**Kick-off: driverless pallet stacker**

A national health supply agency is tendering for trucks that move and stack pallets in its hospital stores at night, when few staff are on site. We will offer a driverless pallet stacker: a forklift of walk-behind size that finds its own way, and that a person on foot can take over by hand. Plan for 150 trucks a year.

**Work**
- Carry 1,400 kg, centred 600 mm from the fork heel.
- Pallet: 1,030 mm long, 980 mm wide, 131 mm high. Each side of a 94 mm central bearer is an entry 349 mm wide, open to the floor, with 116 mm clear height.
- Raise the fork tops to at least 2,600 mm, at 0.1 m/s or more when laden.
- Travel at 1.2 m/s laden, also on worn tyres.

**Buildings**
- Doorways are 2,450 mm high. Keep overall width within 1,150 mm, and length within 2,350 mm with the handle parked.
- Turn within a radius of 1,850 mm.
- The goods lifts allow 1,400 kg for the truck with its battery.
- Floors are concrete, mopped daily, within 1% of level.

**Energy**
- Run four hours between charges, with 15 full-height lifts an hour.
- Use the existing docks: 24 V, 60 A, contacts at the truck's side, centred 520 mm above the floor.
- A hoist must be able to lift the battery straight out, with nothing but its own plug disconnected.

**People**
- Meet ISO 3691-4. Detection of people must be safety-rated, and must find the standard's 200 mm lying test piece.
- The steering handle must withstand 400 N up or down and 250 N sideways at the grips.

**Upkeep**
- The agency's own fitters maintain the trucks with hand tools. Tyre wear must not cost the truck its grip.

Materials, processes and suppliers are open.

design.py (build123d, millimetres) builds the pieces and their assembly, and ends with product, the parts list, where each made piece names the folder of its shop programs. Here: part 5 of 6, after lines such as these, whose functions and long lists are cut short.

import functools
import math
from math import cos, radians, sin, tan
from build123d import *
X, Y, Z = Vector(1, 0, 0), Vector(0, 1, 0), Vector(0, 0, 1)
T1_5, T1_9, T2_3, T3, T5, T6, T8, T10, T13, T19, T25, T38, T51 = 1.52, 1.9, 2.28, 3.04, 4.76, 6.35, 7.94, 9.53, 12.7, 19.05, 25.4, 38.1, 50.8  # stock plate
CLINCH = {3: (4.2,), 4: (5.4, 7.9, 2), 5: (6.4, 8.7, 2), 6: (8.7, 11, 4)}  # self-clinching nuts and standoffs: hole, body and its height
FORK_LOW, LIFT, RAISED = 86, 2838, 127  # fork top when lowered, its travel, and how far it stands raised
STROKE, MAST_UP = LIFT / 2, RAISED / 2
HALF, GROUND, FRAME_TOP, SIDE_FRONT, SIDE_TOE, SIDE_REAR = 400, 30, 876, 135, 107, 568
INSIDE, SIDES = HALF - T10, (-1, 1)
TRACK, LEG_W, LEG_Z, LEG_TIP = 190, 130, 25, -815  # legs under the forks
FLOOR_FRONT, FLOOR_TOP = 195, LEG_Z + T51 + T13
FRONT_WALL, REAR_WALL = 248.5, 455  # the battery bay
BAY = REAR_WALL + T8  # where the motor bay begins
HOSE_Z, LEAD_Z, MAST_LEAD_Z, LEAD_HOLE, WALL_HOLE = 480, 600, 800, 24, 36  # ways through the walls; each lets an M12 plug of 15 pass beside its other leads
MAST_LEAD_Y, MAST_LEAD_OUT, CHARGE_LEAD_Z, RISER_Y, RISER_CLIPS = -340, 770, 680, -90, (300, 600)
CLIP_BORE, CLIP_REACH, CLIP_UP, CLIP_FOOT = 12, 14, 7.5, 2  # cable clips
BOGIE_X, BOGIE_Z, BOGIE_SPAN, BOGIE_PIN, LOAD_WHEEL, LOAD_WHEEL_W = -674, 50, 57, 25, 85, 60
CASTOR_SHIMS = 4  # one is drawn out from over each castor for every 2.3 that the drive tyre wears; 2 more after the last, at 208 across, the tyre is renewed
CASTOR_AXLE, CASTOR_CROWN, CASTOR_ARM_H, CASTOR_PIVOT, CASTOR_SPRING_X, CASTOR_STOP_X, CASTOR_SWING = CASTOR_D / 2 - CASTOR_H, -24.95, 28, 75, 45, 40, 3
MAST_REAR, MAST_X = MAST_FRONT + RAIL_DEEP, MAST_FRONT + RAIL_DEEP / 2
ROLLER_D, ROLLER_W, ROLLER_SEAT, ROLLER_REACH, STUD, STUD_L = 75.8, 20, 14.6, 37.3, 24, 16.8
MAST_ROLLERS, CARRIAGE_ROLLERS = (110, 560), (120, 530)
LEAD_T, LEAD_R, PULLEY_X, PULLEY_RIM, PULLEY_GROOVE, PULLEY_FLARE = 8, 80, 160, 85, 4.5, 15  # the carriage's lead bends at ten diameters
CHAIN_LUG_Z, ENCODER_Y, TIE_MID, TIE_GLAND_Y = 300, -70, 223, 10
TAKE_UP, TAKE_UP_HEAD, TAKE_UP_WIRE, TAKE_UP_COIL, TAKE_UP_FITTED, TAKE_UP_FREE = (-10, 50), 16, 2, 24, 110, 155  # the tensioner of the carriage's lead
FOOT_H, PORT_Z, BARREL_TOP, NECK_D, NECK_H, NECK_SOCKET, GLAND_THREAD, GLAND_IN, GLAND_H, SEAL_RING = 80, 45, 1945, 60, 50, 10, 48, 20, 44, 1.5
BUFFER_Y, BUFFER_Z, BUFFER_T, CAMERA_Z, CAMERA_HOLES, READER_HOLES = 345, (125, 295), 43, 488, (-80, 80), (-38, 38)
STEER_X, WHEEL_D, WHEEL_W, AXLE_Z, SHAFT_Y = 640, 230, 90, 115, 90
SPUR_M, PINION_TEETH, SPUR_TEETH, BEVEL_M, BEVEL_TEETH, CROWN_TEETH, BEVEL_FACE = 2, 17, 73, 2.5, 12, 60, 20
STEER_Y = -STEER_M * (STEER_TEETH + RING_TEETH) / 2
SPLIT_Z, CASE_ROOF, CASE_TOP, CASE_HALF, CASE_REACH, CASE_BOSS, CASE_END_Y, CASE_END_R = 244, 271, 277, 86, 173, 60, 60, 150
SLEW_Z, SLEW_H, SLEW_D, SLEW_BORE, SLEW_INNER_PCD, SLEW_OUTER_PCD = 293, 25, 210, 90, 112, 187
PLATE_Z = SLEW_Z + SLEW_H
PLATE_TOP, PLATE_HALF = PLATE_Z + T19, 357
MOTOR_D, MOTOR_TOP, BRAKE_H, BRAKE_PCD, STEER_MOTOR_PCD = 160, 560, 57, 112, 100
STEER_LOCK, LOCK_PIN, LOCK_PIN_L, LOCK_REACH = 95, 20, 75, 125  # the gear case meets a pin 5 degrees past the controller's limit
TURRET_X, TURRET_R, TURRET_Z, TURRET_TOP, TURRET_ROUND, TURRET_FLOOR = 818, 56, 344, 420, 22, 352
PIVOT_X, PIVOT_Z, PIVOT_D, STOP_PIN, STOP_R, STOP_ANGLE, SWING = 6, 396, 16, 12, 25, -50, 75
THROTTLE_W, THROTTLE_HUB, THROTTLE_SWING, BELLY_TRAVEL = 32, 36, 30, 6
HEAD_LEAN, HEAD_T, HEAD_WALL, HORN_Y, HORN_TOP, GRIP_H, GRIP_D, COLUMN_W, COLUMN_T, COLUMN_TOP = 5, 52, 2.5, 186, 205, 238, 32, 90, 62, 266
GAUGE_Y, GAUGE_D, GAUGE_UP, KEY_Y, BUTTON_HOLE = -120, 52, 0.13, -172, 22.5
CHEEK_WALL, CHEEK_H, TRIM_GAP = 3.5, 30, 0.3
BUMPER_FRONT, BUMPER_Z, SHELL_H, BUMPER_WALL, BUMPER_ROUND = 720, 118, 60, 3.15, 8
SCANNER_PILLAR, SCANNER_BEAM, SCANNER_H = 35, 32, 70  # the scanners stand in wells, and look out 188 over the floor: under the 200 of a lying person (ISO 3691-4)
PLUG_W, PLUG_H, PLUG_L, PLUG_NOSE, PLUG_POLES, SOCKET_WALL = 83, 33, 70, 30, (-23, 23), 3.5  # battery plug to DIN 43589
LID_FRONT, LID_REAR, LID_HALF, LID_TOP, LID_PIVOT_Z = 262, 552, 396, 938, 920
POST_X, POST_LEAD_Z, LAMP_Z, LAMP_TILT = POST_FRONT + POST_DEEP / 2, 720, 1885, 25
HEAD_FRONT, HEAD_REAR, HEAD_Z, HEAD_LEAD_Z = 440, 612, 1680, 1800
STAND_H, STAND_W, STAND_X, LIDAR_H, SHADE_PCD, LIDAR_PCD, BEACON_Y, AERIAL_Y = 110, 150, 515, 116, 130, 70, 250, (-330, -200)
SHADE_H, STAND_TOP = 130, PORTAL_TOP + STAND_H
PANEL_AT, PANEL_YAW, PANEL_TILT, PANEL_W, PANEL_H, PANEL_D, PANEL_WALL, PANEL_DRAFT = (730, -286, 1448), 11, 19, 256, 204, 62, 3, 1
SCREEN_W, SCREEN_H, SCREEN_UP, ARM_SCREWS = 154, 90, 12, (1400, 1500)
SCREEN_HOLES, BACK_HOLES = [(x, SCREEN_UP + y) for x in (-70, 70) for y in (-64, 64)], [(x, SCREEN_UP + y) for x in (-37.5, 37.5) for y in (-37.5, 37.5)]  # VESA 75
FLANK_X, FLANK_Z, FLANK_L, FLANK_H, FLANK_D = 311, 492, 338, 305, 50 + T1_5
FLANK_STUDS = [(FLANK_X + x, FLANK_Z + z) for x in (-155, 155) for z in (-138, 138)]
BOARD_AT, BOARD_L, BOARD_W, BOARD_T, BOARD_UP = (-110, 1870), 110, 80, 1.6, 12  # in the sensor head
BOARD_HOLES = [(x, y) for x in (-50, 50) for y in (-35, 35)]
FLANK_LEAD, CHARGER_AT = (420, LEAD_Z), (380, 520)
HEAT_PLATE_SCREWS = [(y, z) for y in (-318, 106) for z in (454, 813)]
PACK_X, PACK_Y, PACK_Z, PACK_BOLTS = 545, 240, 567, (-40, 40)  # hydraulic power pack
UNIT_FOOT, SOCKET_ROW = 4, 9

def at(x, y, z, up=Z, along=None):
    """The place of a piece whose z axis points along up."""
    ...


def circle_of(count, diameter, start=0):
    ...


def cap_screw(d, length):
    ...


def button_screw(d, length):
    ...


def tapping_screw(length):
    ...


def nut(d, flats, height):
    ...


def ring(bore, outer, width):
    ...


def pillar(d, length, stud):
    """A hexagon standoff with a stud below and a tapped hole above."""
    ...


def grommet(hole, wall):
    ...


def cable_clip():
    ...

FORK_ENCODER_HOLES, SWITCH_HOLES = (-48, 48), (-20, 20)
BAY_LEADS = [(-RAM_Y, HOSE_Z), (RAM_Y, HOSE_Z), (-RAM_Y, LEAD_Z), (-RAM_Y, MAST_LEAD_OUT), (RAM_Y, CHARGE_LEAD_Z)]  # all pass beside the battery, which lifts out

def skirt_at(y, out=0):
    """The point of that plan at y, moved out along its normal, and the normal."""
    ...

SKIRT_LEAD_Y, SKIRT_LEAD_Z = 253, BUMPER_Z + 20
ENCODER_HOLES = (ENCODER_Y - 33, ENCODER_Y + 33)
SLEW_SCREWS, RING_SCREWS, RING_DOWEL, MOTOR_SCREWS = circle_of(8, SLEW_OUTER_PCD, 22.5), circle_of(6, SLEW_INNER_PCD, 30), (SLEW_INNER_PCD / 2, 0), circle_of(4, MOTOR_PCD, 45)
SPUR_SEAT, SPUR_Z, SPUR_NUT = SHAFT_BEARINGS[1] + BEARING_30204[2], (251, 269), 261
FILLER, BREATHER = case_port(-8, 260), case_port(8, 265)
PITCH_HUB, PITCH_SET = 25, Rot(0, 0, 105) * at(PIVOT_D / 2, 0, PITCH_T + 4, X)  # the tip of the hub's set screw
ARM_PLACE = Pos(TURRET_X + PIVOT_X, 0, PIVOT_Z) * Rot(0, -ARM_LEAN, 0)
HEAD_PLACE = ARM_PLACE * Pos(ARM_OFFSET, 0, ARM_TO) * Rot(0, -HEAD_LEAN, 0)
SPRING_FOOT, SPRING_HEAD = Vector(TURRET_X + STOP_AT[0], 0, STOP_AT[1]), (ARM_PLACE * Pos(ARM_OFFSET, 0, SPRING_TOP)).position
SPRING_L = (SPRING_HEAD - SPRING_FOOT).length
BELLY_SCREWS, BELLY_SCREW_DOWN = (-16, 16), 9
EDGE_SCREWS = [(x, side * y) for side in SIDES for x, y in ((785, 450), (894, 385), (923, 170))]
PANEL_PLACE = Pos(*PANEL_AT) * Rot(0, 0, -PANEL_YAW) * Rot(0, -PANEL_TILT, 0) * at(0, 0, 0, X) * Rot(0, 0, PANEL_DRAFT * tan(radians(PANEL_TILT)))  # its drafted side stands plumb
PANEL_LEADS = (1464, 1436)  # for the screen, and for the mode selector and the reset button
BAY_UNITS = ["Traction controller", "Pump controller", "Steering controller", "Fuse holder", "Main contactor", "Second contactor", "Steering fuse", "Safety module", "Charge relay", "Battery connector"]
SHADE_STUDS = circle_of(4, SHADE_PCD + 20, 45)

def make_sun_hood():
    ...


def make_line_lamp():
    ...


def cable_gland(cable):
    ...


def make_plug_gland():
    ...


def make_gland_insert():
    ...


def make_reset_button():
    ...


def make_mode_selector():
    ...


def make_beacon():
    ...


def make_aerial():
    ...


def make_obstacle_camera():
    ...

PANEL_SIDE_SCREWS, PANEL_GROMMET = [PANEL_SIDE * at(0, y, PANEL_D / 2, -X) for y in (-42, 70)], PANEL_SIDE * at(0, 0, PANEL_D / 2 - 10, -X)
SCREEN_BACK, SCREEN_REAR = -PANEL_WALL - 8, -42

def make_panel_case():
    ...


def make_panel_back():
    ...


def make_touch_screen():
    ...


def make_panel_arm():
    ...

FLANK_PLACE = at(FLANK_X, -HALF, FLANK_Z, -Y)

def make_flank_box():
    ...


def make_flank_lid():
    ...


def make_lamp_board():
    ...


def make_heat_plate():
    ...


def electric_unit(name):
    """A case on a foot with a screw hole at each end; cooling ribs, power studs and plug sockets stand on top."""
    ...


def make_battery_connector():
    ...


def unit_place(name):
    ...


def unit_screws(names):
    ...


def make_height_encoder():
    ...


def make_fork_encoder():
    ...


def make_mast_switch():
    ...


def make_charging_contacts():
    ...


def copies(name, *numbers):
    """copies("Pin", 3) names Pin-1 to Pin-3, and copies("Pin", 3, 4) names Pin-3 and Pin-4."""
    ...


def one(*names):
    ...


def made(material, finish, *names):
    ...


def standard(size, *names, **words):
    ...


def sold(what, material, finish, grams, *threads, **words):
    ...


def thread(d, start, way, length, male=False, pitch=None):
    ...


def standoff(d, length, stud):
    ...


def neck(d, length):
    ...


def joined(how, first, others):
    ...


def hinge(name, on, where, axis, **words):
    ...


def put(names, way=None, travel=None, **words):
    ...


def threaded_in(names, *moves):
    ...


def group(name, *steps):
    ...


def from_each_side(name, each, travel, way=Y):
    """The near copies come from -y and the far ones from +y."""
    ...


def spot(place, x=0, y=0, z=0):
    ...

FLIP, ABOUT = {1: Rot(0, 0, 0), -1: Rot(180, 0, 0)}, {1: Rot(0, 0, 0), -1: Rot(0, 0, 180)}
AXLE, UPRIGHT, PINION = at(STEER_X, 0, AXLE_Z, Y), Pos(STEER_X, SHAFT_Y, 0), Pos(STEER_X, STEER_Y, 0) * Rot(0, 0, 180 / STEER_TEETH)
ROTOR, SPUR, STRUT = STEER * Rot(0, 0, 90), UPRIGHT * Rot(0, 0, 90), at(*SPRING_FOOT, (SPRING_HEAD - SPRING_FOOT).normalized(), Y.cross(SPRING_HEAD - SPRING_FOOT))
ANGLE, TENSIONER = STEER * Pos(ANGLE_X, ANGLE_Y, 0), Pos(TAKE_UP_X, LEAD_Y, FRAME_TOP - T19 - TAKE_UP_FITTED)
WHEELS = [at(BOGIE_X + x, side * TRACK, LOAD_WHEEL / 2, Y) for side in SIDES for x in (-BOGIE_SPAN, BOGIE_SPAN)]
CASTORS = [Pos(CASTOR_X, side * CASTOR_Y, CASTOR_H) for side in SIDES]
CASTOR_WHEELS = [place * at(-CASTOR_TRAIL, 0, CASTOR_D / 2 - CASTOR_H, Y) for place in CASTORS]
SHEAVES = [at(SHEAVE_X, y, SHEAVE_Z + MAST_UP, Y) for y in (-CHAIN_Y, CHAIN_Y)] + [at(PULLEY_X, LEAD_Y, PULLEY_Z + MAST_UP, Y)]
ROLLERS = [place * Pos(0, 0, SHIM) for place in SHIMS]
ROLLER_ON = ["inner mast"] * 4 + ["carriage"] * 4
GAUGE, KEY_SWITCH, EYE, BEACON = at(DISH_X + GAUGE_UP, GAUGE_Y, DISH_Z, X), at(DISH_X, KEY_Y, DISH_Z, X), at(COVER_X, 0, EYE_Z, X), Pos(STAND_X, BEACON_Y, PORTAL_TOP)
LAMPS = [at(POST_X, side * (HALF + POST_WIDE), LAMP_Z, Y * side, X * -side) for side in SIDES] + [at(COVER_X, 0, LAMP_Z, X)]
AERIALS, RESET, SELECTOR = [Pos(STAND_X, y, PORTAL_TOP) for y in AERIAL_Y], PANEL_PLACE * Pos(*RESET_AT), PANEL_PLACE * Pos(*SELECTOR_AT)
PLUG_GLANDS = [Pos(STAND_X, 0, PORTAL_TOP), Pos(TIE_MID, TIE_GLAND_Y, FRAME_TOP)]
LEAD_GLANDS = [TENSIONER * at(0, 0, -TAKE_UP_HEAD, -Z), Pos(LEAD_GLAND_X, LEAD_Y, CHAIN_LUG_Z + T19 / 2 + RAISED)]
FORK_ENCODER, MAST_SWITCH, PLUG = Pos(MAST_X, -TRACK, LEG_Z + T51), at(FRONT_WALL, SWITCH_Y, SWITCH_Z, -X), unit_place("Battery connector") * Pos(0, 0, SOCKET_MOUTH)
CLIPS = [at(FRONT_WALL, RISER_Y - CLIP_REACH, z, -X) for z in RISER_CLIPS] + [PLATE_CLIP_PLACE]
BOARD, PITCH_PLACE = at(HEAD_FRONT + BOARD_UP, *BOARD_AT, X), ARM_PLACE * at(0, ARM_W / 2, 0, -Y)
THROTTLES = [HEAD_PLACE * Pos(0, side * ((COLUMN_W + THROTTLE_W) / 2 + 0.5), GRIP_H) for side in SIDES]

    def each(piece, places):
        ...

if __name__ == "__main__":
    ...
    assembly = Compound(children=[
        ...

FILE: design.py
        *each(cap_screw(5, 10), [at(STAND_X + x, y, STAND_TOP - T3, -Z) for x, y in circle_of(3, LIDAR_PCD)]),  # Laser screw
        *each(pillar(5, SHADE_H, 8), [Pos(STAND_X + x, y, STAND_TOP) for x, y in SHADE_STUDS]),  # Shade pillar
        *each(nut(5, 8, 4.7), [at(STAND_X + x, y, STAND_TOP - T3, -Z) for x, y in SHADE_STUDS]),  # Shade nut
        Pos(STAND_X, 0, STAND_TOP + SHADE_H + T1_5) * FLIP[-1] * make_sun_hood(),  # Sun hood-1
        *each(button_screw(5, 10), [Pos(STAND_X + x, y, STAND_TOP + SHADE_H + T1_5) for x, y in SHADE_STUDS]),  # Shade screw
        BEACON * make_beacon(),  # Beacon-1
        *each(make_aerial(), AERIALS),  # Aerial
        EYE * make_obstacle_camera(),  # Obstacle camera-1
        *each(make_line_lamp(), LAMPS),  # Line lamp
        *each(nut(16, 20, 4), [place * at(0, 0, -wall, -Z) for place, wall in zip([*AERIALS, LAMPS[2], RESET, SELECTOR], [T2_3, T2_3, T1_5, PANEL_WALL, PANEL_WALL])]),  # Neck nut
        *each(cable_gland(6), [at(POST_X, -HALF, z, Y) for z in PANEL_LEADS]),  # Cable gland
        *each(make_plug_gland(), PLUG_GLANDS),  # Plug gland
        *each(make_gland_insert(), PLUG_GLANDS),  # Gland insert
        PLUG_GLANDS[0] * at(0, 0, -T2_3, -Z) * nut(25, 30, 4),  # Gland nut-1
        *each(cable_gland(LEAD_T), LEAD_GLANDS),  # Mast gland
        *each(grommet(WALL_HOLE, 8), [at(BAY, y, z, X) for y, z in BAY_LEADS] + [at(FRONT_WALL + T8, MAST_LEAD_Y, MAST_LEAD_Z, X), at(CHARGER_AT[0], INSIDE, CHARGER_AT[1], -Y)]),  # Wall grommet
        *each(grommet(LEAD_HOLE, 16), [at(POST_X, side * y, z, Y * -side) for y, z in ((INSIDE, POST_LEAD_Z), (HALF - T5, HEAD_LEAD_Z)) for side in SIDES]
              + [at(FLANK_LEAD[0], -INSIDE, FLANK_LEAD[1], Y), Pos(TIE_MID, RISER_Y, FLOOR_TOP)]),  # Post grommet
        *each(grommet(LEAD_HOLE, 7), [at(*(where + Z * SKIRT_LEAD_Z), normal, Z) for where, normal in [skirt_at(side * SKIRT_LEAD_Y) for side in SIDES]]),  # Skirt grommet
        *each(cable_clip(), CLIPS),  # Cable clip
        *each(cap_screw(5, 8), [place * Pos(0, 0, CLIP_FOOT) for place in CLIPS]),  # Clip screw
        Pos(0, 0, 0) * make_panel_arm(),  # Panel arm-1
        *each(cap_screw(6, 12), [at(POST_X + x, T5 - HALF, z, Y) for x in (-18, 18) for z in ARM_SCREWS]),  # Arm screw
        PANEL_PLACE * make_panel_case(),  # Panel case-1
        *each(button_screw(5, 16), [PANEL_PLACE * place * Pos(0, 0, T5) for place in PANEL_SIDE_SCREWS]),  # Panel screw
        *each(nut(5, 8, 4.7), [PANEL_PLACE * place * at(0, 0, -PANEL_WALL, -Z) for place in PANEL_SIDE_SCREWS]),  # Panel nut
        PANEL_PLACE * make_touch_screen(),  # Touch screen-1
        *each(tapping_screw(9.5), [PANEL_PLACE * at(x, y, SCREEN_BACK - 1, -Z) for x, y in SCREEN_HOLES]),  # Screen screw
        RESET * make_reset_button(),  # Reset button-1
        SELECTOR * make_mode_selector(),  # Mode selector-1
        PANEL_PLACE * Pos(0, 0, -PANEL_D - T1_5) * make_panel_back(),  # Panel back-1
        *each(pillar(5, PANEL_D + SCREEN_REAR, 8), [PANEL_PLACE * at(x, y, SCREEN_REAR, -Z) for x, y in BACK_HOLES]),  # Back pillar
        *each(button_screw(5, 10), [PANEL_PLACE * at(x, y, -PANEL_D - T1_5, -Z) for x, y in BACK_HOLES]),  # Back screw

        FLANK_PLACE * make_flank_box(),  # Flank box-1
        *each(pillar(5, FLANK_D - T1_5, 8), [at(x, -HALF - T1_5, z, -Y) for x, z in FLANK_STUDS]),  # Flank pillar
        FLANK_PLACE * Pos(0, 0, FLANK_D) * make_flank_lid(),  # Flank lid-1
        *each(button_screw(5, 10), [at(x, -HALF - FLANK_D - T1_5, z, -Y) for x, z in FLANK_STUDS]),  # Flank screw
        unit_place("DC converter") * electric_unit("DC converter"),  # DC converter-1
        *each(cap_screw(4, 12), unit_screws(["DC converter"])),  # Converter screw
        *each(ring(3, CLINCH[3][0], BOARD_UP), [BOARD * Pos(x, y, -BOARD_UP) for x, y in BOARD_HOLES]),  # Board pillar
        BOARD * make_lamp_board(),  # Lamp board-1
        *each(cap_screw(3, 6), [BOARD * Pos(x, y, BOARD_T) for x, y in BOARD_HOLES]),  # Board screw
        Pos(BAY, 0, 0) * make_heat_plate(),  # Heat plate-1
        *each(cap_screw(6, 16), [at(BAY + T10, y, z, X) for y, z in HEAT_PLATE_SCREWS]),  # Heat plate screw
        unit_place("Traction controller") * electric_unit("Traction controller"),  # Traction controller-1
        unit_place("Pump controller") * electric_unit("Pump controller"),  # Pump controller-1
        unit_place("Steering controller") * electric_unit("Steering controller"),  # Steering controller-1
        unit_place("Battery connector") * make_battery_connector(),  # Battery connector-1
        unit_place("Fuse holder") * electric_unit("Fuse holder"),  # Fuse holder-1
        unit_place("Main contactor") * electric_unit("Main contactor"),  # Main contactor-1
        unit_place("Second contactor") * electric_unit("Second contactor"),  # Second contactor-1
        unit_place("Steering fuse") * electric_unit("Steering fuse"),  # Steering fuse-1
        unit_place("Safety module") * electric_unit("Safety module"),  # Safety module-1
        unit_place("Charge relay") * electric_unit("Charge relay"),  # Charge relay-1
        *each(cap_screw(5, 12), unit_screws(BAY_UNITS)),  # Bay unit screw
        Pos(TIE_MID, ENCODER_Y, FRAME_TOP) * make_height_encoder(),  # Height encoder-1
        FORK_ENCODER * make_fork_encoder(),  # Fork encoder-1
        *each(cap_screw(5, 12), [Pos(TIE_MID, y, FRAME_TOP + UNIT_FOOT) for y in ENCODER_HOLES] + [FORK_ENCODER * Pos(0, y, UNIT_FOOT) for y in FORK_ENCODER_HOLES]),  # Tie screw
        MAST_SWITCH * make_mast_switch(),  # Mast switch-1
        *each(cap_screw(5, 10), [MAST_SWITCH * Pos(x, 0, UNIT_FOOT) for x in SWITCH_HOLES]),  # Switch screw
        at(CHARGER_AT[0], HALF, CHARGER_AT[1], Y) * make_charging_contacts(),  # Charging contacts-1
        *each(cap_screw(6, 20), [at(CHARGER_AT[0] + x, HALF + 12, CHARGER_AT[1], Y) for x in (-60, 60)]),  # Contact screw
    ])

    S235, S355, S460, GEAR_STEEL, CRMO, IRON = "mild steel S235", "structural steel S355", "structural steel S460", "case-hardening steel 16MnCr5", "alloy steel 42CrMo4", "cast iron"
    RED, BLACK, RED_PLASTIC, BLACK_PLASTIC = "#d8321a paint", "#141414 paint", "#d8321a plastic", "#1b1d1d plastic"
    TRACTION = "AC traction motor 24 V 1.5 kW, 2700 rpm, 5.3 N m, 16 N m peak, with two-channel encoder on two sockets"
    STEERING = "brushless planetary gear motor 24 V 300 W, 50 to 1, with encoder"
    BRAKE, SLEWING = "spring-applied brake 16 N m, 24 V 25 W, with lead and plug", "four-point slewing ring 90 x 210 x 25, sealed, with pilot and tapped inner ring"
    BEVELS, WHEEL = "matched bevel gear set, module 2.5, 12 and 60 teeth, hardened", "polyurethane drive wheel 230 x 90 on an iron rim, five holes"
    ROLLER, IDLER = "combined mast roller 76 x 20 on an M24 stud", "polyurethane load wheel 85 x 60 with two 6204 bearings"
    CASTOR = "sprung plate castor 125 x 40, polyurethane, 400 kg"  # it gives 6 mm under little more than 1 kN, which leaves the weight on the drive wheel
    ANGLE_SENSOR = "two-channel absolute multi-turn slewing encoder with a measuring wheel, module 2.5, 20 teeth, 24 V"
    THROTTLE, BELLY = "thumb throttle with Hall sensor and centring spring, 5 V", "sprung belly switch with the tiller's CAN input card, 24 V"
    CONTACTOR, PLUGGED = "sealed contactor 24 V 250 A, with mirror contact", ", with lead and M12 plug"
    PLUG_GLAND = "cable gland M25x1.5, bore 17, with a slit insert for a 6 mm lead with an M12 plug"
    PITCH_SENSOR = "two-channel hollow-shaft Hall angle sensor for a 16 mm pin, 5 V"
    STRUT_NAME, SHEAVE_BEARING = f"gas spring with eyes 10/22, stroke 45, length {SPRING_L + 5:.0f}, 1000 N", "double-row ball bearing 3305-2RS with spacer sleeves"
    SMALL_TAPER, LARGE_TAPER = "taper roller bearing 30204, 20 x 47 x 15.25", "taper roller bearing 30207, 35 x 72 x 18.25"
    CLIP = {"material": "spring steel", "finish": "blackened spring steel", "flexible": True}
    TRACTION_RATIO = SPUR_TEETH / PINION_TEETH * CROWN_TEETH / BEVEL_TEETH
    SIDE_PLATES, SHEAVE_WHEELS = one("Box side plate", "Charger side plate"), list(enumerate(copies("Sheave", 2) + one("Lead pulley"), 1))

    pieces = {
        **made(S355, RED, "Leg"),
        **made(S235, RED, "Floor plate", "Battery stop", "Front bulkhead", "Rear bulkhead", "Box side plate", "Charger side plate", "Skirt", "Castor shelf", "Ledge", "Tiller arm", "Tiller lug"),
        **made(S355, BLACK, "Outer rail", "Inner rail", "Top tie", "Tie arm", "Heel beam", "Chain lug", "Fork blade", "Mast cap", "Anchor tie", "Drive plate"),
        **made(S460, BLACK, "Carriage plate", "Roller cheek", "Heel rib", "Fork bar"),  # for the forks' proof load of three times their rating
        **made(S235, BLACK, "Bumper carrier", "Rocker", "Mast foot", "Mast strap", "Cylinder collar", "Cross plate", "Guard bar", "Lead pipe", "Low tie", "Sheave bracket", "Pulley bracket", "Chain keeper",
               "Cylinder foot", "Barrel", "Cylinder neck", "Fork nose", "Hood rail", "Scanner plate", "Post", "Head box", "Head end", "Head cover", "Laser stand", "Sun hood",
               "Panel arm", "Panel back", "Flank box", "Flank lid"),
        **made("aluminium 5052-H32", BLACK, "Battery lid"),
        **made("aluminium 5052-H32", "aluminium", "Heat plate"),
        **made("steel C45", "blackened steel", "Bogie pin", "Wheel axle", "Sheave pin", "Sheave", "Cartridge", "Hub carrier", "Swivel housing", "Tensioner sleeve"),
        **made("spring steel", "spring steel", "Tensioner spring"),
        **made("steel C45", "steel", "Shaft spacer", "Hub spacer"),
        **made(CRMO, BLACK, "Turret"),
        **made(CRMO, "blackened steel", "Ring gear"),
        **made(S355, "zinc steel", "End washer"),
        **made(S235, "zinc steel", "Castor shim"),
        **made(CRMO, "steel", "Wheel shaft"),
        **made("steel C45", "chrome", "Piston rod"),
        **made(GEAR_STEEL, "steel", "Motor pinion", "Spur wheel", "Steering pinion"),
        **made(IRON, "cast iron", "Gland", "Piston"),
        **made("ductile iron", "dark grey paint", "Gear housing"),
        **made("aluminium 6061-T6", "aluminium", "Gear case", "Lead pulley"),
        **made("PC", "clear", "Guard"),
        **made("ABS", BLACK_PLASTIC, "Hood", "Bumper shell", "Panel case"),
        **made("ABS", RED_PLASTIC, "Apron", "Near cheek", "Far cheek"),
        **made("aluminium A356", RED, "Yoke"),
        **made("PA12", BLACK_PLASTIC, "Tiller head", "Grip", "Lead guide"),
        **made("FR4", "green", "Lamp board"),
        **standard("ISO4762 M3x6", "Board screw"), **standard("ISO4762 M3x16", "Pitch screw"), **standard("ISO4762 M3x20", "Sensor screw"), **standard("ISO4762 M4x8", "Head unit screw"),
        **standard("ISO4762 M4x12", "Converter screw"), **standard("ISO4762 M5x8", "Stand screw", "Clip screw"), **standard("ISO4762 M5x10", "Laser screw", "Switch screw"),
        **standard("ISO4762 M5x12", "Junction screw", "Bay unit screw", "Tie screw"), **standard("ISO4762 M5x20", "Reader screw", "Head screw", "Case end screw"),
        **standard("ISO4762 M5x16", "Encoder screw", "Edge screw"), **standard("ISO4762 M6x8", "Bleed screw"), **standard("ISO4762 M5x35", "Camera screw"),
        **standard("ISO4762 M6x12", "Arm screw", "Box screw"), **standard("ISO4762 M6x16", "Heat plate screw", "Post screw"), **standard("ISO4762 M6x20", "Contact screw"), **standard("ISO4762 M6x70", "Brake screw"),
        **standard("ISO4762 M8x25", "Steering screw"), **standard("ISO4762 M8x30", "Slewing screw"), **standard("ISO4762 M8x40", "Buffer screw"),
        **standard("ISO4762 M10x25", "Castor screw", "Wheel screw"), **standard("ISO4762 M10x30", "Crown screw"),
        **standard("ISO4762 M10x35", "Plate screw", "Piston screw"), **standard("ISO4762 M12x30", "Foot screw"), **standard("ISO4762 M12x45", "Rod screw"),
        **standard("ISO7380 M4x8", "Cover screw"), **standard("ISO7380 M4x10", "Scanner screw"), **standard("ISO7380 M5x10", "Apron screw", "Shade screw", "Flank screw", "Back screw", finish="blackened steel"),
        **standard("ISO7380 M5x16", "Panel screw", finish="blackened steel"), **standard("ISO7380 M4x12", "Belly screw", finish="blackened steel"), **standard("ISO4032 M5", "Panel nut", "Shade nut"),
        **standard("CLINCH M4", "Box nut"), **standard("CLINCH M5", "Stand nut"), **standard("CLINCH M6", "Rail nut"), **standard(f"STANDOFF M3x{BOARD_UP}", "Board pillar"),
        **standard("ISO7380 M6x12", "Guard screw"), **standard("ISO7380 M6x12", "Hood screw", finish="blackened steel"),
        **standard("ISO7380 M6x16", "Cheek screw", finish="blackened steel"), **standard("ISO7380 M6x16", "Bumper screw", "Rail screw"),
        **standard("ISO10642 M5x12", "Cartridge screw"), **standard("ISO10642 M6x20", "Carrier screw", "Swivel screw"), **standard("ISO10642 M8x25", "Case screw"),
        **standard("ISO10642 M8x40", "Ring screw"), **standard("ISO10642 M10x25", "Pack screw"),
        **standard("ISO4026 M3x4", "Rotor set screw"), **standard("ISO4026 M5x10", "Pin set screw"), **standard("ISO4026 M6x10", "Pinion set screw"), **standard("ISO4026 M6x20", "Grip screw"), **standard("ISO4026 M8x12", "Bogie set screw"),
        **standard("TAPPING 4.2x9.5", "Screen screw"), **standard("ISO7380 M5x12", "Yoke screw"),
        **standard("ISO4035 M16x1.5", "Anchor lock nut", "Spur nut"), **standard("ISO4032 M16x1.5", "Anchor nut"),
        **standard("ISO2338 4x20", "Case dowel"), **standard("ISO2338 12x24", "Swivel stop"), **standard("ISO2338 12x95", "Stop pin"),
        **standard("ISO2338 16x100", "Tiller pin"), **standard("ORING 45x2.65", "Gland ring", material="rubber NBR"),
        "Spring pin": sold("slotted spring pin ISO 8752 8 x 65", "spring steel", "blackened spring steel", 15),
        "Steering stop": sold("slotted spring pin ISO 8752 20 x 75", "spring steel", "blackened spring steel", 115),
        "Roller shim": sold("shim ring DIN 988 25 x 36 x 1", "steel", "bright steel", 4),
        "Pinion shim": sold("shim ring 20 x 28 x 0.5, steel, DIN 988", "steel", "bright steel", 1), "Crown shim": sold("shim ring 30 x 42 x 0.5, steel, DIN 988", "steel", "bright steel", 3),
        **standard("shaft circlip DIN 471 25 x 1.2, groove 23.9 x 1.3", "Pin circlip", "Turret circlip", **CLIP),
        **standard("shaft circlip DIN 471 15 x 1, groove 14.3 x 1.1", "Pinion circlip", "Sleeve circlip", **CLIP), **standard("bore circlip DIN 472 62 x 2, groove 65 x 2.15", "Sheave circlip", **CLIP),

        "Steering key": sold("parallel key DIN6885 A 6 x 6 x 25, steel C45", "steel C45", "bright steel", 7),
        "Brake key": sold("parallel key DIN6885 A 6 x 6 x 18, steel C45", "steel C45", "bright steel", 5),
        "Pinion key": sold("parallel key DIN6885 A 5 x 5 x 16, steel C45", "steel C45", "bright steel", 3),
        "Cheek pillar": standoff(6, CHEEK_H, 6), "Bumper pillar": standoff(6, SHELL_H, 6), "Shade pillar": standoff(5, SHADE_H, 8), "Flank pillar": standoff(5, 50, 8),
        "Motor screw": sold("tie bolt M6 x 250 with hexagon socket, 8.8", "steel", "zinc steel", 58, thread(6, (0, 0, -226), -Z, 24, True)),
        "Back pillar": standoff(5, PANEL_D + SCREEN_REAR, 8), "Scanner pillar": standoff(6, SCANNER_PILLAR, 6),
        "Gland nut": sold("thin panel nut M25x1.5", "brass", "nickel", 11, thread(25, (0, 0, 0), Z, 4)),
        "Device nut": sold("thin panel nut M22x1.5", "brass", "nickel", 10, thread(22, (0, 0, 0), Z, 6, pitch=1.5)),
        "Neck nut": sold("thin panel nut M16x1.5", "brass", "nickel", 5, thread(16, (0, 0, 0), Z, 4)),
        "Gauge nut": sold("ring nut of a 52 mm instrument", "PA6", "black plastic", 12, thread(GAUGE_D - 0.4, (0, 0, 0), Z, 14, pitch=1.5)),
        **{name: sold("large washer ISO 7093 6.4 x 18 x 1.6", "steel", "blackened steel", 3) for name in ("Guard washer", "Hood washer", "Cheek washer", "Bumper washer")},
        "Lid pivot": sold("socket shoulder screw 8 x 6, M6", "steel", "blackened steel", 8, thread(6, (0, 0, 0), -Z, 9, True)),
        **{name: sold("cable gland M16x1.5 for 5 to 10 mm", "PA6", "black plastic", 7, neck(16, 8)) for name in ("Cable gland", "Mast gland")},
        **{f"{name} grommet": sold(f"push-in rubber cable sleeve for a {hole} mm hole", "rubber EPDM", "black rubber", 3) for name, hole in (("Wall", WALL_HOLE), ("Post", LEAD_HOLE), ("Skirt", LEAD_HOLE))},
        "Plug gland": sold(PLUG_GLAND, "PA6", "black plastic", 16, neck(25, 8)), "Gland insert": sold(PLUG_GLAND, "rubber NBR", "black rubber", 3),
        "Cable clip": sold("screw-down cable clip, 12 mm, for M5", "PA6", "black plastic", 2),
        "Tube plug": sold("ribbed rubber plug for 88.9 x 38.1 box section", "rubber EPDM", "black rubber", 40),
        "Wire eye": sold("eye screw M5 with a 3 mm eye", "stainless steel 304", "steel", 4, thread(5, (0, 0, 0), -Z, 8, True)),
        "Load wheel": sold(IDLER, "polyurethane on steel", "#2a2a2a plastic", 900), "Load wheel core": sold(IDLER, "steel", "steel", 200),
        "Castor plate": sold(CASTOR, "steel", "zinc steel", 900), "Castor fork": sold(CASTOR, "steel", "zinc steel", 1100), "Castor arm": sold(CASTOR, "steel", "zinc steel", 850),
        "Castor spring": sold(CASTOR, "spring steel", "yellow paint", 200), "Castor wheel": sold(CASTOR, "polyurethane on iron", "#2a2a2a plastic", 1400),
        "Roller stud": sold(ROLLER, "bearing steel 100Cr6", "ground steel", 360, thread(STUD, (0, 0, 0), -Z, STUD_L, True)), "Mast roller": sold(ROLLER, "bearing steel 100Cr6", "ground steel", 530),
        "Sheave bearing outer": sold(SHEAVE_BEARING, "bearing steel 100Cr6", "ground steel", 240), "Sheave bearing inner": sold(SHEAVE_BEARING, "bearing steel 100Cr6", "ground steel", 160),
        "Chain anchor": sold("anchor bolt M16x1.5 with pin, for leaf chain LH0846", "steel", "blackened steel", 260, thread(16, (0, 0, 28), -Z, 73, True)),
        "Port seal": sold("bonded seal M16, 16.7 x 24 x 1.5, nitrile, 400 bar", "steel", "zinc steel", 2), "Bleed seal": sold("bonded seal M6, 6.7 x 11 x 1, nitrile, 400 bar", "steel", "zinc steel", 0.4),
        "Rod seal": sold("hydraulic rod seal 35 x 43 x 6, nitrile u-cup with anti-extrusion ring, 250 bar", "rubber NBR", "blue rubber", 4), "Wiper": sold("wiper ring 35 x 43 x 7", "rubber NBR", "black rubber", 4),
        "Burst valve": sold("hose burst valve M16x1.5, 350 bar", "steel", "zinc steel", 100, thread(16, (0, 0, 0), -Z, 12, True)),
        "Power pack": sold("hydraulic power pack 24 V 3 kW, 210 bar, 7.2 l/min, with 5 l tank, relief, check and lowering valves", "aluminium and steel", "dark grey paint", 19000,
                           *[thread(10, (BAY - PACK_X, y, 0), X, 22) for y in PACK_BOLTS]),
        "Tip sensor": sold("photoelectric sensor M12x1, 24 V, with lead and a field-wired plug", "brass", "nickel", 25, thread(12, (0, 0, 0), -Z, 50, True, 1)),
        "Pallet sensor": sold("photoelectric sensor M18x1, range 100 mm, 24 V" + PLUGGED, "brass", "nickel", 60, thread(18, (0, 0, 0), -Z, 60, True, 1)),
        **{f"{name} nut": sold(f"thin lock nut M{d}x1", "brass", "nickel", d // 3, thread(d, (0, 0, 0), Z, 4, pitch=1)) for name, d in (("Tip sensor", 12), ("Pallet sensor", 18))},
        "Heel buffer": sold("rubber stop 246 x 76 x 43 with two M8 inserts", "rubber", "black rubber", 850, *[thread(8, (0, 0, z), -X, 18) for z in BUFFER_Z]),
        "Pallet camera": sold("Ethernet depth camera for pallets, 24 V 6 W" + PLUGGED, "aluminium", "#c9c9c4 paint", 380, *[thread(5, (0, y, 0), -X, 12) for y in CAMERA_HOLES]),
        "Code reader": sold("fixed Ethernet code reader, 24 V 4 W" + PLUGGED, "aluminium", "#c9c9c4 paint", 300),
        "Carriage junction": sold("Ethernet switch with three ports and three sensor inputs, 24 V 3 W, IP67", "PA6", "black plastic", 320),
        "Pallet": sold("plywood pallet 1030 x 980", "plywood", "#e2cd9c paint", 17000, prop=True),
        "Slewing outer": sold(SLEWING, "alloy steel 42CrMo4", "steel", 3000),
        "Slewing inner": sold(SLEWING, "alloy steel 42CrMo4", "steel", 2300, *[thread(8, (x, y, 0), Z, 21) for x, y in RING_SCREWS], *[thread(6, (x, y, SLEW_H), -Z, 12) for x, y in MOTOR_SCREWS]),
        "Steering encoder": sold(ANGLE_SENSOR, "aluminium", "aluminium", 450), "Encoder wheel": sold(ANGLE_SENSOR, "steel", "steel", 320),
        "Steering motor": sold(STEERING, "steel and aluminium", "black paint", 5200), "Steering shaft": sold(STEERING, "steel", "steel", 400),
        "Traction motor": sold(TRACTION, "steel and aluminium", "aluminium", 13000, *[thread(6, (x, y, MOTOR_TOP), -Z, 16) for x, y in circle_of(3, BRAKE_PCD)]),
        "Traction rotor": sold(TRACTION, "steel", "steel", 6500),
        "Brake": sold(BRAKE, "steel", "zinc steel", 3100), "Brake disc": sold(BRAKE, "steel", "dark grey paint", 300),
        "Motor seal": sold("rotary shaft seal 20 x 35 x 7, type A, nbr", "rubber", "black rubber", 10), "Hub seal": sold("rotary shaft seal 48 x 72 x 8, type AS, nbr", "rubber", "black rubber", 35),
        "Oil plug": sold("taper thread plug M12x1.5, DIN 906", "steel", "zinc steel", 7, thread(12, (0, 0, 0), -Z, 10, True, 1.5)),
        "Drain plug": sold("magnetic taper thread plug M12x1.5, DIN 906", "steel", "zinc steel", 7, thread(12, (0, 0, 0), -Z, 10, True, 1.5)),
        "Breather": sold("gearbox breather with an oil-tight membrane, taper thread M10x1", "brass", "brass", 12, thread(10, (0, 0, 0), -Z, 8, True, 1)),
        "Shaft cup": sold(SMALL_TAPER, "bearing steel 100Cr6", "ground steel", 40), "Shaft cone": sold(SMALL_TAPER, "bearing steel 100Cr6", "ground steel", 80),
        "Hub cup": sold(LARGE_TAPER, "bearing steel 100Cr6", "ground steel", 106), "Hub cone": sold(LARGE_TAPER, "bearing steel 100Cr6", "ground steel", 214),
        "Bevel shaft": sold(BEVELS, GEAR_STEEL, "steel", 300, thread(16, (0, 0, SPUR_NUT - AXLE_Z + 9), -Z, 9.5, True)), "Crown wheel": sold(BEVELS, GEAR_STEEL, "steel", 1400),
        "Drive rim": sold(WHEEL, "cast iron", "dark grey paint", 5200), "Drive tyre": sold(WHEEL, "polyurethane", "#3a3026 plastic", 1400),
        "Swivel magnet": sold("ring magnet 33 x 25 x 6, magnetised across, neodymium", "neodymium", "nickel", 16),
        "Swivel sensor": sold("two-channel hollow-shaft Hall angle sensor, 5 V", "PA6", "black plastic", 45),
        "Pitch sensor": sold(PITCH_SENSOR, "PA6", "black plastic", 12), "Pitch rotor": sold(PITCH_SENSOR, "aluminium", "aluminium", 9, thread(3, PITCH_SET.position, Plane(PITCH_SET).z_dir, (PITCH_HUB - PIVOT_D) / 2)),
        "Swivel bush": sold("flanged composite bush 25 x 28 x 16.5, flange 35", "steel", "bronze", 20),
        "Tiller bush": sold("wrapped composite bush 16 x 18 x 6", "steel", "bronze", 3),
        "Gas spring rod": sold(STRUT_NAME, "steel", "chrome", 160), "Gas spring tube": sold(STRUT_NAME, "steel", "black paint", 260),
        "Thumb throttle": sold(THROTTLE, "PA6", RED_PLASTIC, 35), "Throttle hub": sold(THROTTLE, "PA6", BLACK_PLASTIC, 25), "Belly pad": sold(BELLY, "PA6", RED_PLASTIC, 40),
        "Lift rocker": sold("snap-in proportional rocker switch, 5 V", "PA6", "dark grey plastic", 20), "Horn button": sold("snap-in push button, 24 V", "PA6", "dark grey plastic", 15),
        "Belly switch": sold(BELLY, "PA6", RED_PLASTIC, 140, *[thread(4, (3 - COLUMN_T / 2, y, -BELLY_SCREW_DOWN), X, 11) for y in BELLY_SCREWS]),
        "Gauge": sold("discharge indicator and hour meter, 52 mm, 24 V, with plug", "ABS", BLACK_PLASTIC, 110, neck(GAUGE_D - 0.4, 48)),
        "Key switch": sold("key switch 22 mm, 24 V 20 A, with plug", "zinc", BLACK_PLASTIC, 60, neck(22, 40)),
        "Stop button": sold("emergency stop button 22 mm, two break contacts, with plug", "PA6", "#b01810 plastic", 70, neck(22, 46)),
        "Reset button": sold("lit push button 16 mm, 24 V", "stainless steel 304", "dark grey plastic", 20, neck(16, 26)),
        "Mode selector": sold("key selector switch 16 mm, hand and automatic, two contacts in each position, 24 V", "zinc", "nickel", 35, neck(16, 30)),
        "Beacon": sold("LED beacon 24 V 3 W", "PC", "amber plastic", 140, neck(22, 16)), "Aerial": sold("Wi-Fi aerial for a 16 mm hole", "ABS", BLACK_PLASTIC, 45, neck(16, 14)),
        "Obstacle camera": sold("time-of-flight obstacle camera, 24 V 6 W" + PLUGGED, "aluminium", "dark grey paint", 260, neck(22, 16)),
        "Line lamp": sold("blue LED line lamp 24 V 12 W on a 25 degree mount, with lead", "aluminium", BLACK, 300, neck(16, 10)),
        "Safety edge": sold("foam safety bumper 66 x 60 on a tapped aluminium rail, 40 mm of travel, two channels" + PLUGGED, "foam", "black rubber", 1700, *[thread(5, (x, y, 0), Z, 12) for x, y in EDGE_SCREWS]),
        "Scanner": sold("safety laser scanner 270 degrees, beam 32 over its foot, 24 V 4 W" + PLUGGED, "PC", BLACK_PLASTIC, 130, *[thread(4, (x, 0, 0), Z, 9) for x in (-14, 14)]),
        "Navigation laser": sold("navigation laser 360 degrees, 24 V 10 W" + PLUGGED, "aluminium", "dark grey paint", 900, *[thread(5, (x, y, 0), Z, 10) for x, y in circle_of(3, LIDAR_PCD)]),
        "Touch screen": sold("7 inch touch panel, 24 V 7 W", "ABS and glass", "#e9edf2 plastic", 600, *[thread(5, (x, y, SCREEN_REAR), Z, 10) for x, y in BACK_HOLES]),
        "Battery": sold("lead-acid traction battery 24 V 255 Ah, 12 BS cells 3 PzB 255 (158 x 61) in a steel tray", "lead and steel", "dark grey paint", 212000),
        "Traction controller": sold("AC motor controller 24 V 200 A, with brake output", "aluminium", "black plastic", 1700),
        "Pump controller": sold("DC pump controller 24 V 250 A, with valve output", "aluminium", "black plastic", 1100),
        "Steering controller": sold("servo controller 24 V 40 A", "aluminium", "black plastic", 450),
        "Battery plug": sold("battery plug DIN 43589, 24 V 250 A, two poles, keyed, with handle", "PA6", "grey plastic", 380),
        "Battery connector": sold("bulkhead battery socket DIN 43589, 24 V 250 A, two poles, with gasket", "PA6", "grey plastic", 350), "Fuse holder": sold("fuse holder with 200 A and 15 A fuses", "PA6", "black plastic", 120),
        "Main contactor": sold(CONTACTOR, "PA6", "black plastic", 500), "Second contactor": sold(CONTACTOR, "PA6", "black plastic", 500),
        "Charge relay": sold("sealed contactor 24 V 80 A with an 80 A fuse", "PA6", "black plastic", 260), "Steering fuse": sold("fuse holder with a 50 A fuse", "PA6", "black plastic", 80),
        "Safety module": sold("safe speed, angle and height monitor 24 V, with two-channel inputs, CAN and four two-channel 4 A outputs", "PA6", "yellow plastic", 550),
        "DC converter": sold("isolated DC converter 24 V to 24 V 240 W", "aluminium", "aluminium", 800),
        "Navigation computer": sold("fanless computer 24 V 45 W, with CAN and Wi-Fi", "aluminium", "dark grey paint", 2300),
        "Safety controller": sold("safety controller 24 V, two channels, 4 A outputs", "PA6", "yellow plastic", 600),
        "Network switch": sold("Ethernet switch 24 V 3 W, which feeds 24 V to its ports", "steel", "dark grey paint", 300), "Horn": sold("horn 24 V 0.3 A, with two inputs", "ABS", "black plastic", 90),
        "Height encoder": sold("absolute draw-wire encoder 1.5 m with a 1 m wire extension, 24 V" + PLUGGED, "aluminium", "aluminium", 450),
        "Fork encoder": sold("absolute draw-wire encoder 3 m, 24 V" + PLUGGED, "aluminium", "black plastic", 700),
        "Mast switch": sold("two-channel inductive safety switch, range 8 mm, 24 V" + PLUGGED, "PA6", "yellow plastic", 90),
        "Charging contacts": sold("two-pole charging plate 24 V 60 A", "PA6 and copper", "black plastic", 650),
    }
    pieces["Cylinder neck"]["threads"] = [thread(GLAND_THREAD, (0, 0, NECK_H), -Z, 21, pitch=1.5)]
    pieces["Gland"]["threads"] = [thread(GLAND_THREAD, (0, 0, 0), Z, GLAND_IN - 4, True, 1.5)]

    bodies = {
        "frame": one("Floor plate"),
        "steering": one("Slewing inner", "Ring gear", "Traction motor", "Brake", "Gear case", "Motor seal", "Gear housing", "Oil plug", "Drain plug", "Breather", "Cartridge", "Hub carrier", "Hub seal")
        + copies("Brake screw", 3) + copies("Motor screw", 4) + copies("Ring screw", 6) + copies("Case dowel", 3) + copies("Case screw", 6) + copies("Cartridge screw", 4) + copies("Shaft cup", 2)
        + copies("Case end screw", 2) + copies("Carrier screw", 6) + copies("Hub cup", 2),
        "drive wheel": one("Wheel shaft", "Hub spacer", "Crown shim", "Crown wheel", "End washer", "Crown screw", "Drive rim", "Drive tyre") + copies("Hub cone", 2) + copies("Wheel screw", 5),
        "bevel shaft": one("Bevel shaft", "Shaft spacer", "Pinion shim", "Spur wheel", "Spur nut") + copies("Shaft cone", 2),
        "rotor": one("Traction rotor", "Brake disc", "Brake key", "Pinion key", "Motor pinion", "Pinion circlip"),
        "steering pinion": one("Steering shaft", "Steering key", "Steering pinion", "Pinion set screw"),
        "encoder wheel": one("Encoder wheel"), "tensioner": one("Tensioner sleeve", "Sleeve circlip", "Mast gland"),
        "inner mast": one("Low tie", "Mast cap", "Wire eye") + copies("Inner rail", 2) + copies("Roller shim", 4) + copies("Roller stud", 4) + copies("Sheave bracket", 4)
        + copies("Sheave pin", 3) + copies("Pin circlip", 6) + copies("Sheave bearing inner", 3)
        + [c for name in ("Pulley bracket", "Chain keeper", "Piston rod", "Piston", "Piston screw", "Rod screw") for c in copies(name, 2)],
        "carriage": one("Carriage plate", "Heel beam", "Pallet sensor", "Pallet sensor nut", "Pallet camera", "Code reader", "Carriage junction", "Pallet") + copies("Fork bar", 4) + copies("Roller stud", 5, 8)
        + copies("Roller shim", 5, 8) + ["Mast gland-2", "Wire eye-2"] + copies("Buffer screw", 4) + [c for name in ("Chain anchor", "Anchor lock nut", "Anchor nut") for c in copies(name, 3, 4)]
        + [c for name in ("Roller cheek", "Heel rib", "Chain lug", "Fork blade", "Fork nose", "Lead pipe", "Tip sensor", "Tip sensor nut", "Heel buffer", "Camera screw", "Reader screw", "Junction screw")
           for c in copies(name, 2)],
        **{f"roller {k}": [f"Mast roller-{k}"] for k in range(1, 9)},
        **{f"sheave {k}": [wheel, f"Sheave bearing outer-{k}", f"Sheave circlip-{k}"] for k, wheel in SHEAVE_WHEELS},
        **{f"bogie {k}": [c for name in ("Rocker", "Wheel axle", "Load wheel core") for c in copies(name, 2 * k - 1, 2 * k)] for k in (1, 2)},
        **{f"load wheel {k}": [f"Load wheel-{k}"] for k in (1, 2, 3, 4)},
        **{f"castor {k}": [f"Castor fork-{k}", f"Castor spring-{k}"] for k in (1, 2)},
        **{f"castor arm {k}": [f"Castor arm-{k}"] for k in (1, 2)},
        **{f"castor wheel {k}": [f"Castor wheel-{k}"] for k in (1, 2)},
        "turret": one("Turret", "Turret circlip", "Swivel magnet", "Tiller pin", "Stop pin", "Pitch rotor", "Rotor set screw") + copies("Pin set screw", 2),
        "tiller": one("Tiller arm", "Spring pin", "Yoke", "Tiller head", "Horn button", "Belly switch", "Pitch sensor")
        + [c for name in ("Tiller lug", "Tiller bush", "Yoke screw", "Head screw", "Grip", "Grip screw", "Throttle hub", "Lift rocker", "Belly screw", "Pitch screw") for c in copies(name, 2)],
        **{f"throttle {k}": [f"Thumb throttle-{k}"] for k in (1, 2)}, "belly pad": one("Belly pad"),
        "spring rod": one("Gas spring rod"), "spring tube": one("Gas spring tube"), "lid": one("Battery lid"), "battery plug": one("Battery plug"),
    }

    # Welds are MAG fillets; the forks have full bevel welds, and their lead pipes TIG tacks.
    # Cut edges that no program chamfers are broken by hand before the coat, plate to 0.5 with a flap disc and sheet to 0.3 with a brush
    # Each barrel meets its foot in a V of 60 degrees, welded through the whole wall and dressed flush to pass the collar: 41 MPa when the mast runs to its top stop.
    joins = joined("weld", "Floor plate-1", one("Front bulkhead", "Rear bulkhead") + copies("Battery stop", 2)) + joined("weld", "Rear bulkhead-1", one("Skirt")) + joined("weld", "Skirt-1", one("Bumper carrier"))
    joins += joined("weld", "Front bulkhead-1", one("Anchor tie", "Cross plate")) + joined("weld", "Heel beam-1", one("Carriage plate") + copies("Roller cheek", 2) + copies("Heel rib", 2))
    for k, plate in enumerate(SIDE_PLATES, 1):
        pair = (2 * k - 1, 2 * k)
        joins += joined("weld", f"Leg-{k}", one("Floor plate", "Rear bulkhead") + [f"Mast foot-{k}"])
        joins += joined("weld", plate, one("Floor plate", "Front bulkhead", "Rear bulkhead") + [f"Mast foot-{k}", f"Outer rail-{k}"])
        joins += joined("weld", "Skirt-1", [f"Castor shelf-{k}", f"Ledge-{k}"]) + joined("weld", "Rear bulkhead-1", [f"Castor shelf-{k}"])
        joins += joined("weld", f"Outer rail-{k}", [f"Mast foot-{k}", f"Mast strap-{k}", f"Tie arm-{k}", f"Cylinder collar-{k}", f"Guard bar-{k}"]) + joined("weld", "Top tie-1", [f"Tie arm-{k}", f"Cylinder collar-{k}"])
        joins += joined("weld", f"Tie arm-{k}", [f"Cylinder collar-{k}"]) + joined("weld", f"Barrel-{k}", [f"Cylinder foot-{k}", f"Cylinder neck-{k}"])
        joins += joined("weld", f"Inner rail-{k}", one("Low tie", "Mast cap")) + joined("weld", f"Fork bar-{k + 1}", [f"Lead pipe-{k}"])
        joins += joined("weld", "Carriage plate-1", [f"Roller cheek-{k}", f"Heel rib-{k}", f"Chain lug-{k}", f"Fork blade-{k}", *copies("Fork bar", *pair)]) + joined("weld", f"Roller cheek-{k}", [f"Chain lug-{k}"])
        joins += joined("weld", f"Fork blade-{k}", copies("Fork bar", *pair) + [f"Fork nose-{k}"]) + joined("weld", f"Fork nose-{k}", copies("Fork bar", *pair))
        joins += joined("weld", "Tiller arm-1", [f"Tiller lug-{k}"]) + joined("weld", "Head box-1", [f"Head end-{k}"])
        joins += [[a, b, "press"] for a in copies("Rocker", *pair) for b in copies("Wheel axle", *pair)]
        joins += joined("press", f"Gland-{k}", [f"Wiper-{k}", f"Rod seal-{k}", f"Gland ring-{k}"])
        joins += joined("press", f"Post-{k}", [f"Tube plug-{k}", f"Tube plug-{k + 2}"]) + joined("press", "Drive plate-1", [f"Steering stop-{k}"])
        joins += joined("press", "Cartridge-1", [f"Shaft cup-{k}"]) + joined("press", "Hub carrier-1", [f"Hub cup-{k}"]) + joined("press", f"Tiller lug-{k}", [f"Tiller bush-{k}"])
        joins += joined("press", "Swivel housing-1", [f"Swivel bush-{k}"]) + joined("snap", "Tiller head-1", [f"Lift rocker-{k}"])
        joins += joined("press", "Bevel shaft-1", [f"Shaft cone-{k}"]) + joined("press", "Wheel shaft-1", [f"Hub cone-{k}"])
        joins += [[plate, f"Post grommet-{k}", "press"], [f"Head end-{k}", f"Post grommet-{k + 2}", "press"], ["Skirt-1", f"Skirt grommet-{k}", "press"]]
    joins += joined("weld", "Mast cap-1", copies("Chain keeper", 2) + copies("Sheave bracket", 4) + copies("Pulley bracket", 2)) + [[wheel, f"Sheave bearing outer-{k}", "press"] for k, wheel in SHEAVE_WHEELS]
    joins += [[wheel, f"Sheave circlip-{k}", "snap"] for k, wheel in SHEAVE_WHEELS] + [[f"Sheave pin-{(k + 1) // 2}", f"Pin circlip-{k}", "snap"] for k in range(1, 7)]
    joins += [["Traction rotor-1", "Pinion circlip-1", "snap"], ["Turret-1", "Turret circlip-1", "snap"], ["Tensioner sleeve-1", "Sleeve circlip-1", "snap"]]
    joins += joined("press", "Hood rail-1", copies("Rail nut", 6)) + joined("press", "Head box-1", copies("Box nut", 12) + copies("Stand nut", 4) + copies("Board pillar", 4))
    joins += joined("press", "Rear bulkhead-1", copies("Wall grommet", 5)) + joined("press", "Front bulkhead-1", ["Wall grommet-6"]) + joined("press", "Gear case-1", copies("Case dowel", 3))
    joins += [[SIDE_PLATES[1], "Wall grommet-7", "press"], [SIDE_PLATES[0], "Post grommet-5", "press"], ["Floor plate-1", "Post grommet-6", "press"],
              ["Drive plate-1", "Swivel stop-1", "press"], ["Traction motor-1", "Motor seal-1", "press"], ["Hub carrier-1", "Hub seal-1", "press"], ["Turret-1", "Swivel magnet-1", "glue"],
              ["Tiller arm-1", "Spring pin-1", "press"], ["Tiller head-1", "Horn button-1", "snap"],
              ["Battery-1", "Floor plate-1", "rests"], ["Pallet-1", "Fork blade-1", "rests"], ["Pallet-1", "Fork blade-2", "rests"]]

    LID_OPEN, BOGIE_SWING, TRAVEL = 114, 6, [-MAST_UP, STROKE - MAST_UP]
    joints = [
        hinge("steering", "frame", (STEER_X, 0, SLEW_Z), Z, range=[-STEER_LOCK, STEER_LOCK]),
        hinge("drive wheel", "steering", AXLE.position, Y),
        hinge("bevel shaft", "steering", (STEER_X, SHAFT_Y, SPLIT_Z), Z),
        hinge("rotor", "steering", (STEER_X, 0, PLATE_Z), Z),
        hinge("steering pinion", "frame", (STEER_X, STEER_Y, PLATE_Z), Z),
        hinge("encoder wheel", "frame", spot(ANGLE, z=PLATE_TOP), Z),
        {"name": "inner mast", "type": "slide", "on": "frame", "moves": "inner mast", "at": [MAST_X, 0, MAST_ROLLERS[1] + MAST_UP], "axis": [0, 0, 1], "range": TRAVEL},
        {"name": "carriage", "type": "slide", "on": "inner mast", "moves": "carriage", "at": [MAST_X, 0, CARRIAGE_ROLLERS[0] + RAISED], "axis": [0, 0, 1], "range": TRAVEL},
        {"name": "tensioner", "type": "slide", "on": "frame", "moves": "tensioner", "at": list(spot(TENSIONER, z=TAKE_UP_FITTED + T19 / 2)), "axis": [0, 0, 1], "range": list(TAKE_UP), "holds_by": "load"},
        *[hinge(f"roller {k}", on, spot(place, z=ROLLER_SEAT + ROLLER_W / 2), Y) for k, (on, place) in enumerate(zip(ROLLER_ON, ROLLERS), 1)],
        *[hinge(f"sheave {k}", "inner mast", place.position, Y) for k, place in enumerate(SHEAVES, 1)],
        *[hinge(f"bogie {k}", "frame", (BOGIE_X, side * TRACK, BOGIE_Z), Y, range=[-BOGIE_SWING, BOGIE_SWING], holds_by="load") for k, side in enumerate(SIDES, 1)],
        *[hinge(f"load wheel {k}", f"bogie {(k + 1) // 2}", place.position, Y) for k, place in enumerate(WHEELS, 1)],
        *[hinge(f"castor {k}", "frame", spot(place, z=CASTOR_CROWN + 3), Z) for k, place in enumerate(CASTORS, 1)],
        *[hinge(f"castor arm {k}", f"castor {k}", spot(place, CASTOR_PIVOT, 0, CASTOR_AXLE), Y, range=[0, CASTOR_SWING], holds_by="load") for k, place in enumerate(CASTORS, 1)],
        *[hinge(f"castor wheel {k}", f"castor arm {k}", place.position, Y) for k, place in enumerate(CASTOR_WHEELS, 1)],
        hinge("turret", "frame", (TURRET_X, 0, PLATE_Z), Z, range=[-90, 90]),
        hinge("tiller", "turret", ARM_PLACE.position, Y, range=[0, SWING], holds_by="hand"),
        *[hinge(f"throttle {k}", "tiller", place.position, Y, range=[-THROTTLE_SWING, THROTTLE_SWING], holds_by="hand") for k, place in enumerate(THROTTLES, 1)],
        {"name": "belly pad", "type": "slide", "on": "tiller", "moves": "belly pad", "at": list(spot(HEAD_PLACE, z=COLUMN_TOP + 12)), "axis": list(Plane(HEAD_PLACE).z_dir), "range": [-BELLY_TRAVEL, 0], "holds_by": "hand"},
        hinge("spring rod", "turret", SPRING_FOOT, Y),
        {"name": "spring tube", "type": "slide", "on": "spring rod", "moves": "spring tube", "at": list(spot(STRUT, z=100)), "axis": list(Plane(STRUT).z_dir), "range": [-40, 5]},
        hinge("lid", "frame", (POST_X, 0, LID_PIVOT_Z), Y, range=[0, LID_OPEN], holds_by="hand"),
        {"name": "battery plug", "type": "slide", "on": "frame", "moves": "battery plug", "at": list(spot(PLUG, z=PLUG_NOSE / 2)), "axis": [-1, 0, 0], "range": [0, PLUG_NOSE - 2],
         "comes_out": True, "holds_by": one("Battery plug", "Battery connector")},
    ]

    order = [
        put(copies("Leg", 2)), put("Floor plate-1", Z, 100), put("Rear bulkhead-1", X, 100), put("Front bulkhead-1", Z, 100), put("Cross plate-1", -X, 100), *from_each_side("Mast foot", 1, 200),
        put(copies("Outer rail", 2), Z, 100), put("Anchor tie-1", Z, 100), put(SIDE_PLATES[0], -Y, 100), put(SIDE_PLATES[1], Y, 100), *from_each_side("Mast strap", 1, 50),
        *from_each_side("Guard bar", 1, 50), *from_each_side("Tie arm", 1, 50), put(copies("Cylinder collar", 2), X, 100), put("Top tie-1", Z, 100), put("Skirt-1", X, 100),
        put(copies("Castor shelf", 2), -Z, 200), put(copies("Ledge", 2), Z, 700), put("Bumper carrier-1", X, 300), put(copies("Battery stop", 2), Z, 800),
    ]
    for k, side in enumerate(SIDES, 1):
        wheels = (2 * k - 1, 2 * k)
        order += [
            group(f"bogie {k}", put(f"Rocker-{wheels[0]}"), put(copies("Wheel axle", *wheels), Y, 30), *[put([f"Load wheel-{n}", f"Load wheel core-{n}"], Y, 90) for n in wheels],
                  put(f"Rocker-{wheels[1]}", Y, 30)),
            put(f"@bogie {k}", Z, 120), put(f"Bogie pin-{k}", Y * side, 150), put(f"Bogie set screw-{k}", Z, 30),
            *[put(f"Castor shim-{k * CASTOR_SHIMS - n}", -Z, 200) for n in range(CASTOR_SHIMS)],
            put([f"Castor {part}-{k}" for part in ("plate", "fork", "arm", "spring", "wheel")], -Z, 200),
        ]
    order += [
        put(copies("Castor screw", 8), -Z, 180), *from_each_side("Post", 1, 60), *from_each_side("Post screw", 4, 40, -Y),
        put(copies("Tube plug", 1, 2), -Z, 30), put(copies("Tube plug", 3, 4), Z, 30), *from_each_side("Post grommet", 1, 25, -Y), put("Post grommet-5", Y, 25),
        put(copies("Wall grommet", 6), X, 15), put("Wall grommet-7", -Y, 15), put("Post grommet-6", Z, 25),
        *[put(f"Skirt grommet-{k}", skirt_at(side * SKIRT_LEAD_Y)[1], 15) for k, side in enumerate(SIDES, 1)],

        group("hub", put("Hub carrier-1"), put("Hub cup-1", -Y, 50), put("Hub cup-2", Y, 50), put("Hub cone-1", -Y, 50), put("Hub seal-1", -Y, 30), put("Wheel shaft-1", -Y, 120),
              put("Hub spacer-1", Y, 90), put("Hub cone-2", Y, 70), put("Crown shim-1", Y, 60), put("Crown wheel-1", Y, 60), put("End washer-1", Y, 20), put("Crown screw-1", Y, 40)),
        group("bevel pinion", put("Bevel shaft-1"), put("Pinion shim-1", Z, 100), put("Shaft cone-1", Z, 100)),
        group("cartridge", put("Cartridge-1"), put("Shaft cup-1", -Z, 30), put("Shaft cup-2", Z, 30), put("@bevel pinion", -Z, 100), put("Shaft spacer-1", Z, 70), put("Shaft cone-2", Z, 50)),
        group("lower gear", put("Gear housing-1"), put("@cartridge", Z, 100), put(copies("Cartridge screw", 4), Z, 30), put("Spur wheel-1", Z, 40), put("Spur nut-1", Z, 20),
              put("@hub", -Y, 100), put(copies("Carrier screw", 6), -Y, 100), put("Drain plug-1", Y, 30)),
        group("case", put("Gear case-1"), put(copies("Case dowel", 2), -Z, 30), put("Case dowel-3", Z, 30), put("Oil plug-1", Plane(FILLER).z_dir, 30), put("Breather-1", Plane(BREATHER).z_dir, 30)),
        group("traction motor", put(one("Traction motor", "Traction rotor")), put("Motor seal-1", -Z, 90), put("Pinion key-1", Y, 30), put("Motor pinion-1", -Z, 50), put("Pinion circlip-1", -Z, 30),
              put("Brake key-1", Y, 120), put(one("Brake", "Brake disc"), Z, 60), put(copies("Brake screw", 3), Z, 90)),
        group("steering motor", put(one("Steering motor", "Steering shaft")), put("Steering key-1", Plane(PINION).x_dir, 60), put("Steering pinion-1", -Z, 50),
              put("Pinion set screw-1", -Plane(PINION).y_dir, 60)),
        group("drive unit", put("Drive plate-1"), put(copies("Steering stop", 2), -Z, 40), put("Cable clip-3", -Z, 30), put("Clip screw-3", -Z, 30),
              put(one("Slewing outer", "Slewing inner"), -Z, 80), put(copies("Slewing screw", 8), -Z, 50),
              put("Ring gear-1", -Z, 80), put("@case", -Z, 80), put(copies("Ring screw", 6), -Z, 100), put("@lower gear", -Z, 60), put(copies("Case screw", 6), -Z, 60), put(copies("Case end screw", 2), -Z, 60),
              put(one("Drive rim", "Drive tyre"), -Y, 120), put(copies("Wheel screw", 5), -Y, 60), put("@traction motor", Z, 120), put(copies("Motor screw", 4), Z, 320),
              put("@steering motor", Z, 100), put(copies("Steering screw", 4), Z, 300), put(one("Steering encoder", "Encoder wheel"), Z, 100), put(copies("Encoder screw", 3), Z, 300),
              put("Swivel housing-1", Z, 70), put(copies("Swivel screw", 3), Z, 40), put("Swivel stop-1", Z, 30), put("Swivel bush-1", -Z, 30), put("Swivel bush-2", Z, 30),
              put("Turret-1", Z, 80), put("Turret circlip-1", -Z, 20), put("Swivel magnet-1", -Z, 20),
              put("Swivel sensor-1", -Z, 20), put("Lead guide-1", -Z, 80), put(copies("Sensor screw", 2), -Z, 25)),
        threaded_in("@drive unit", Z * 200, X * 500), put(copies("Plate screw", 4), Z, 600),
    ]
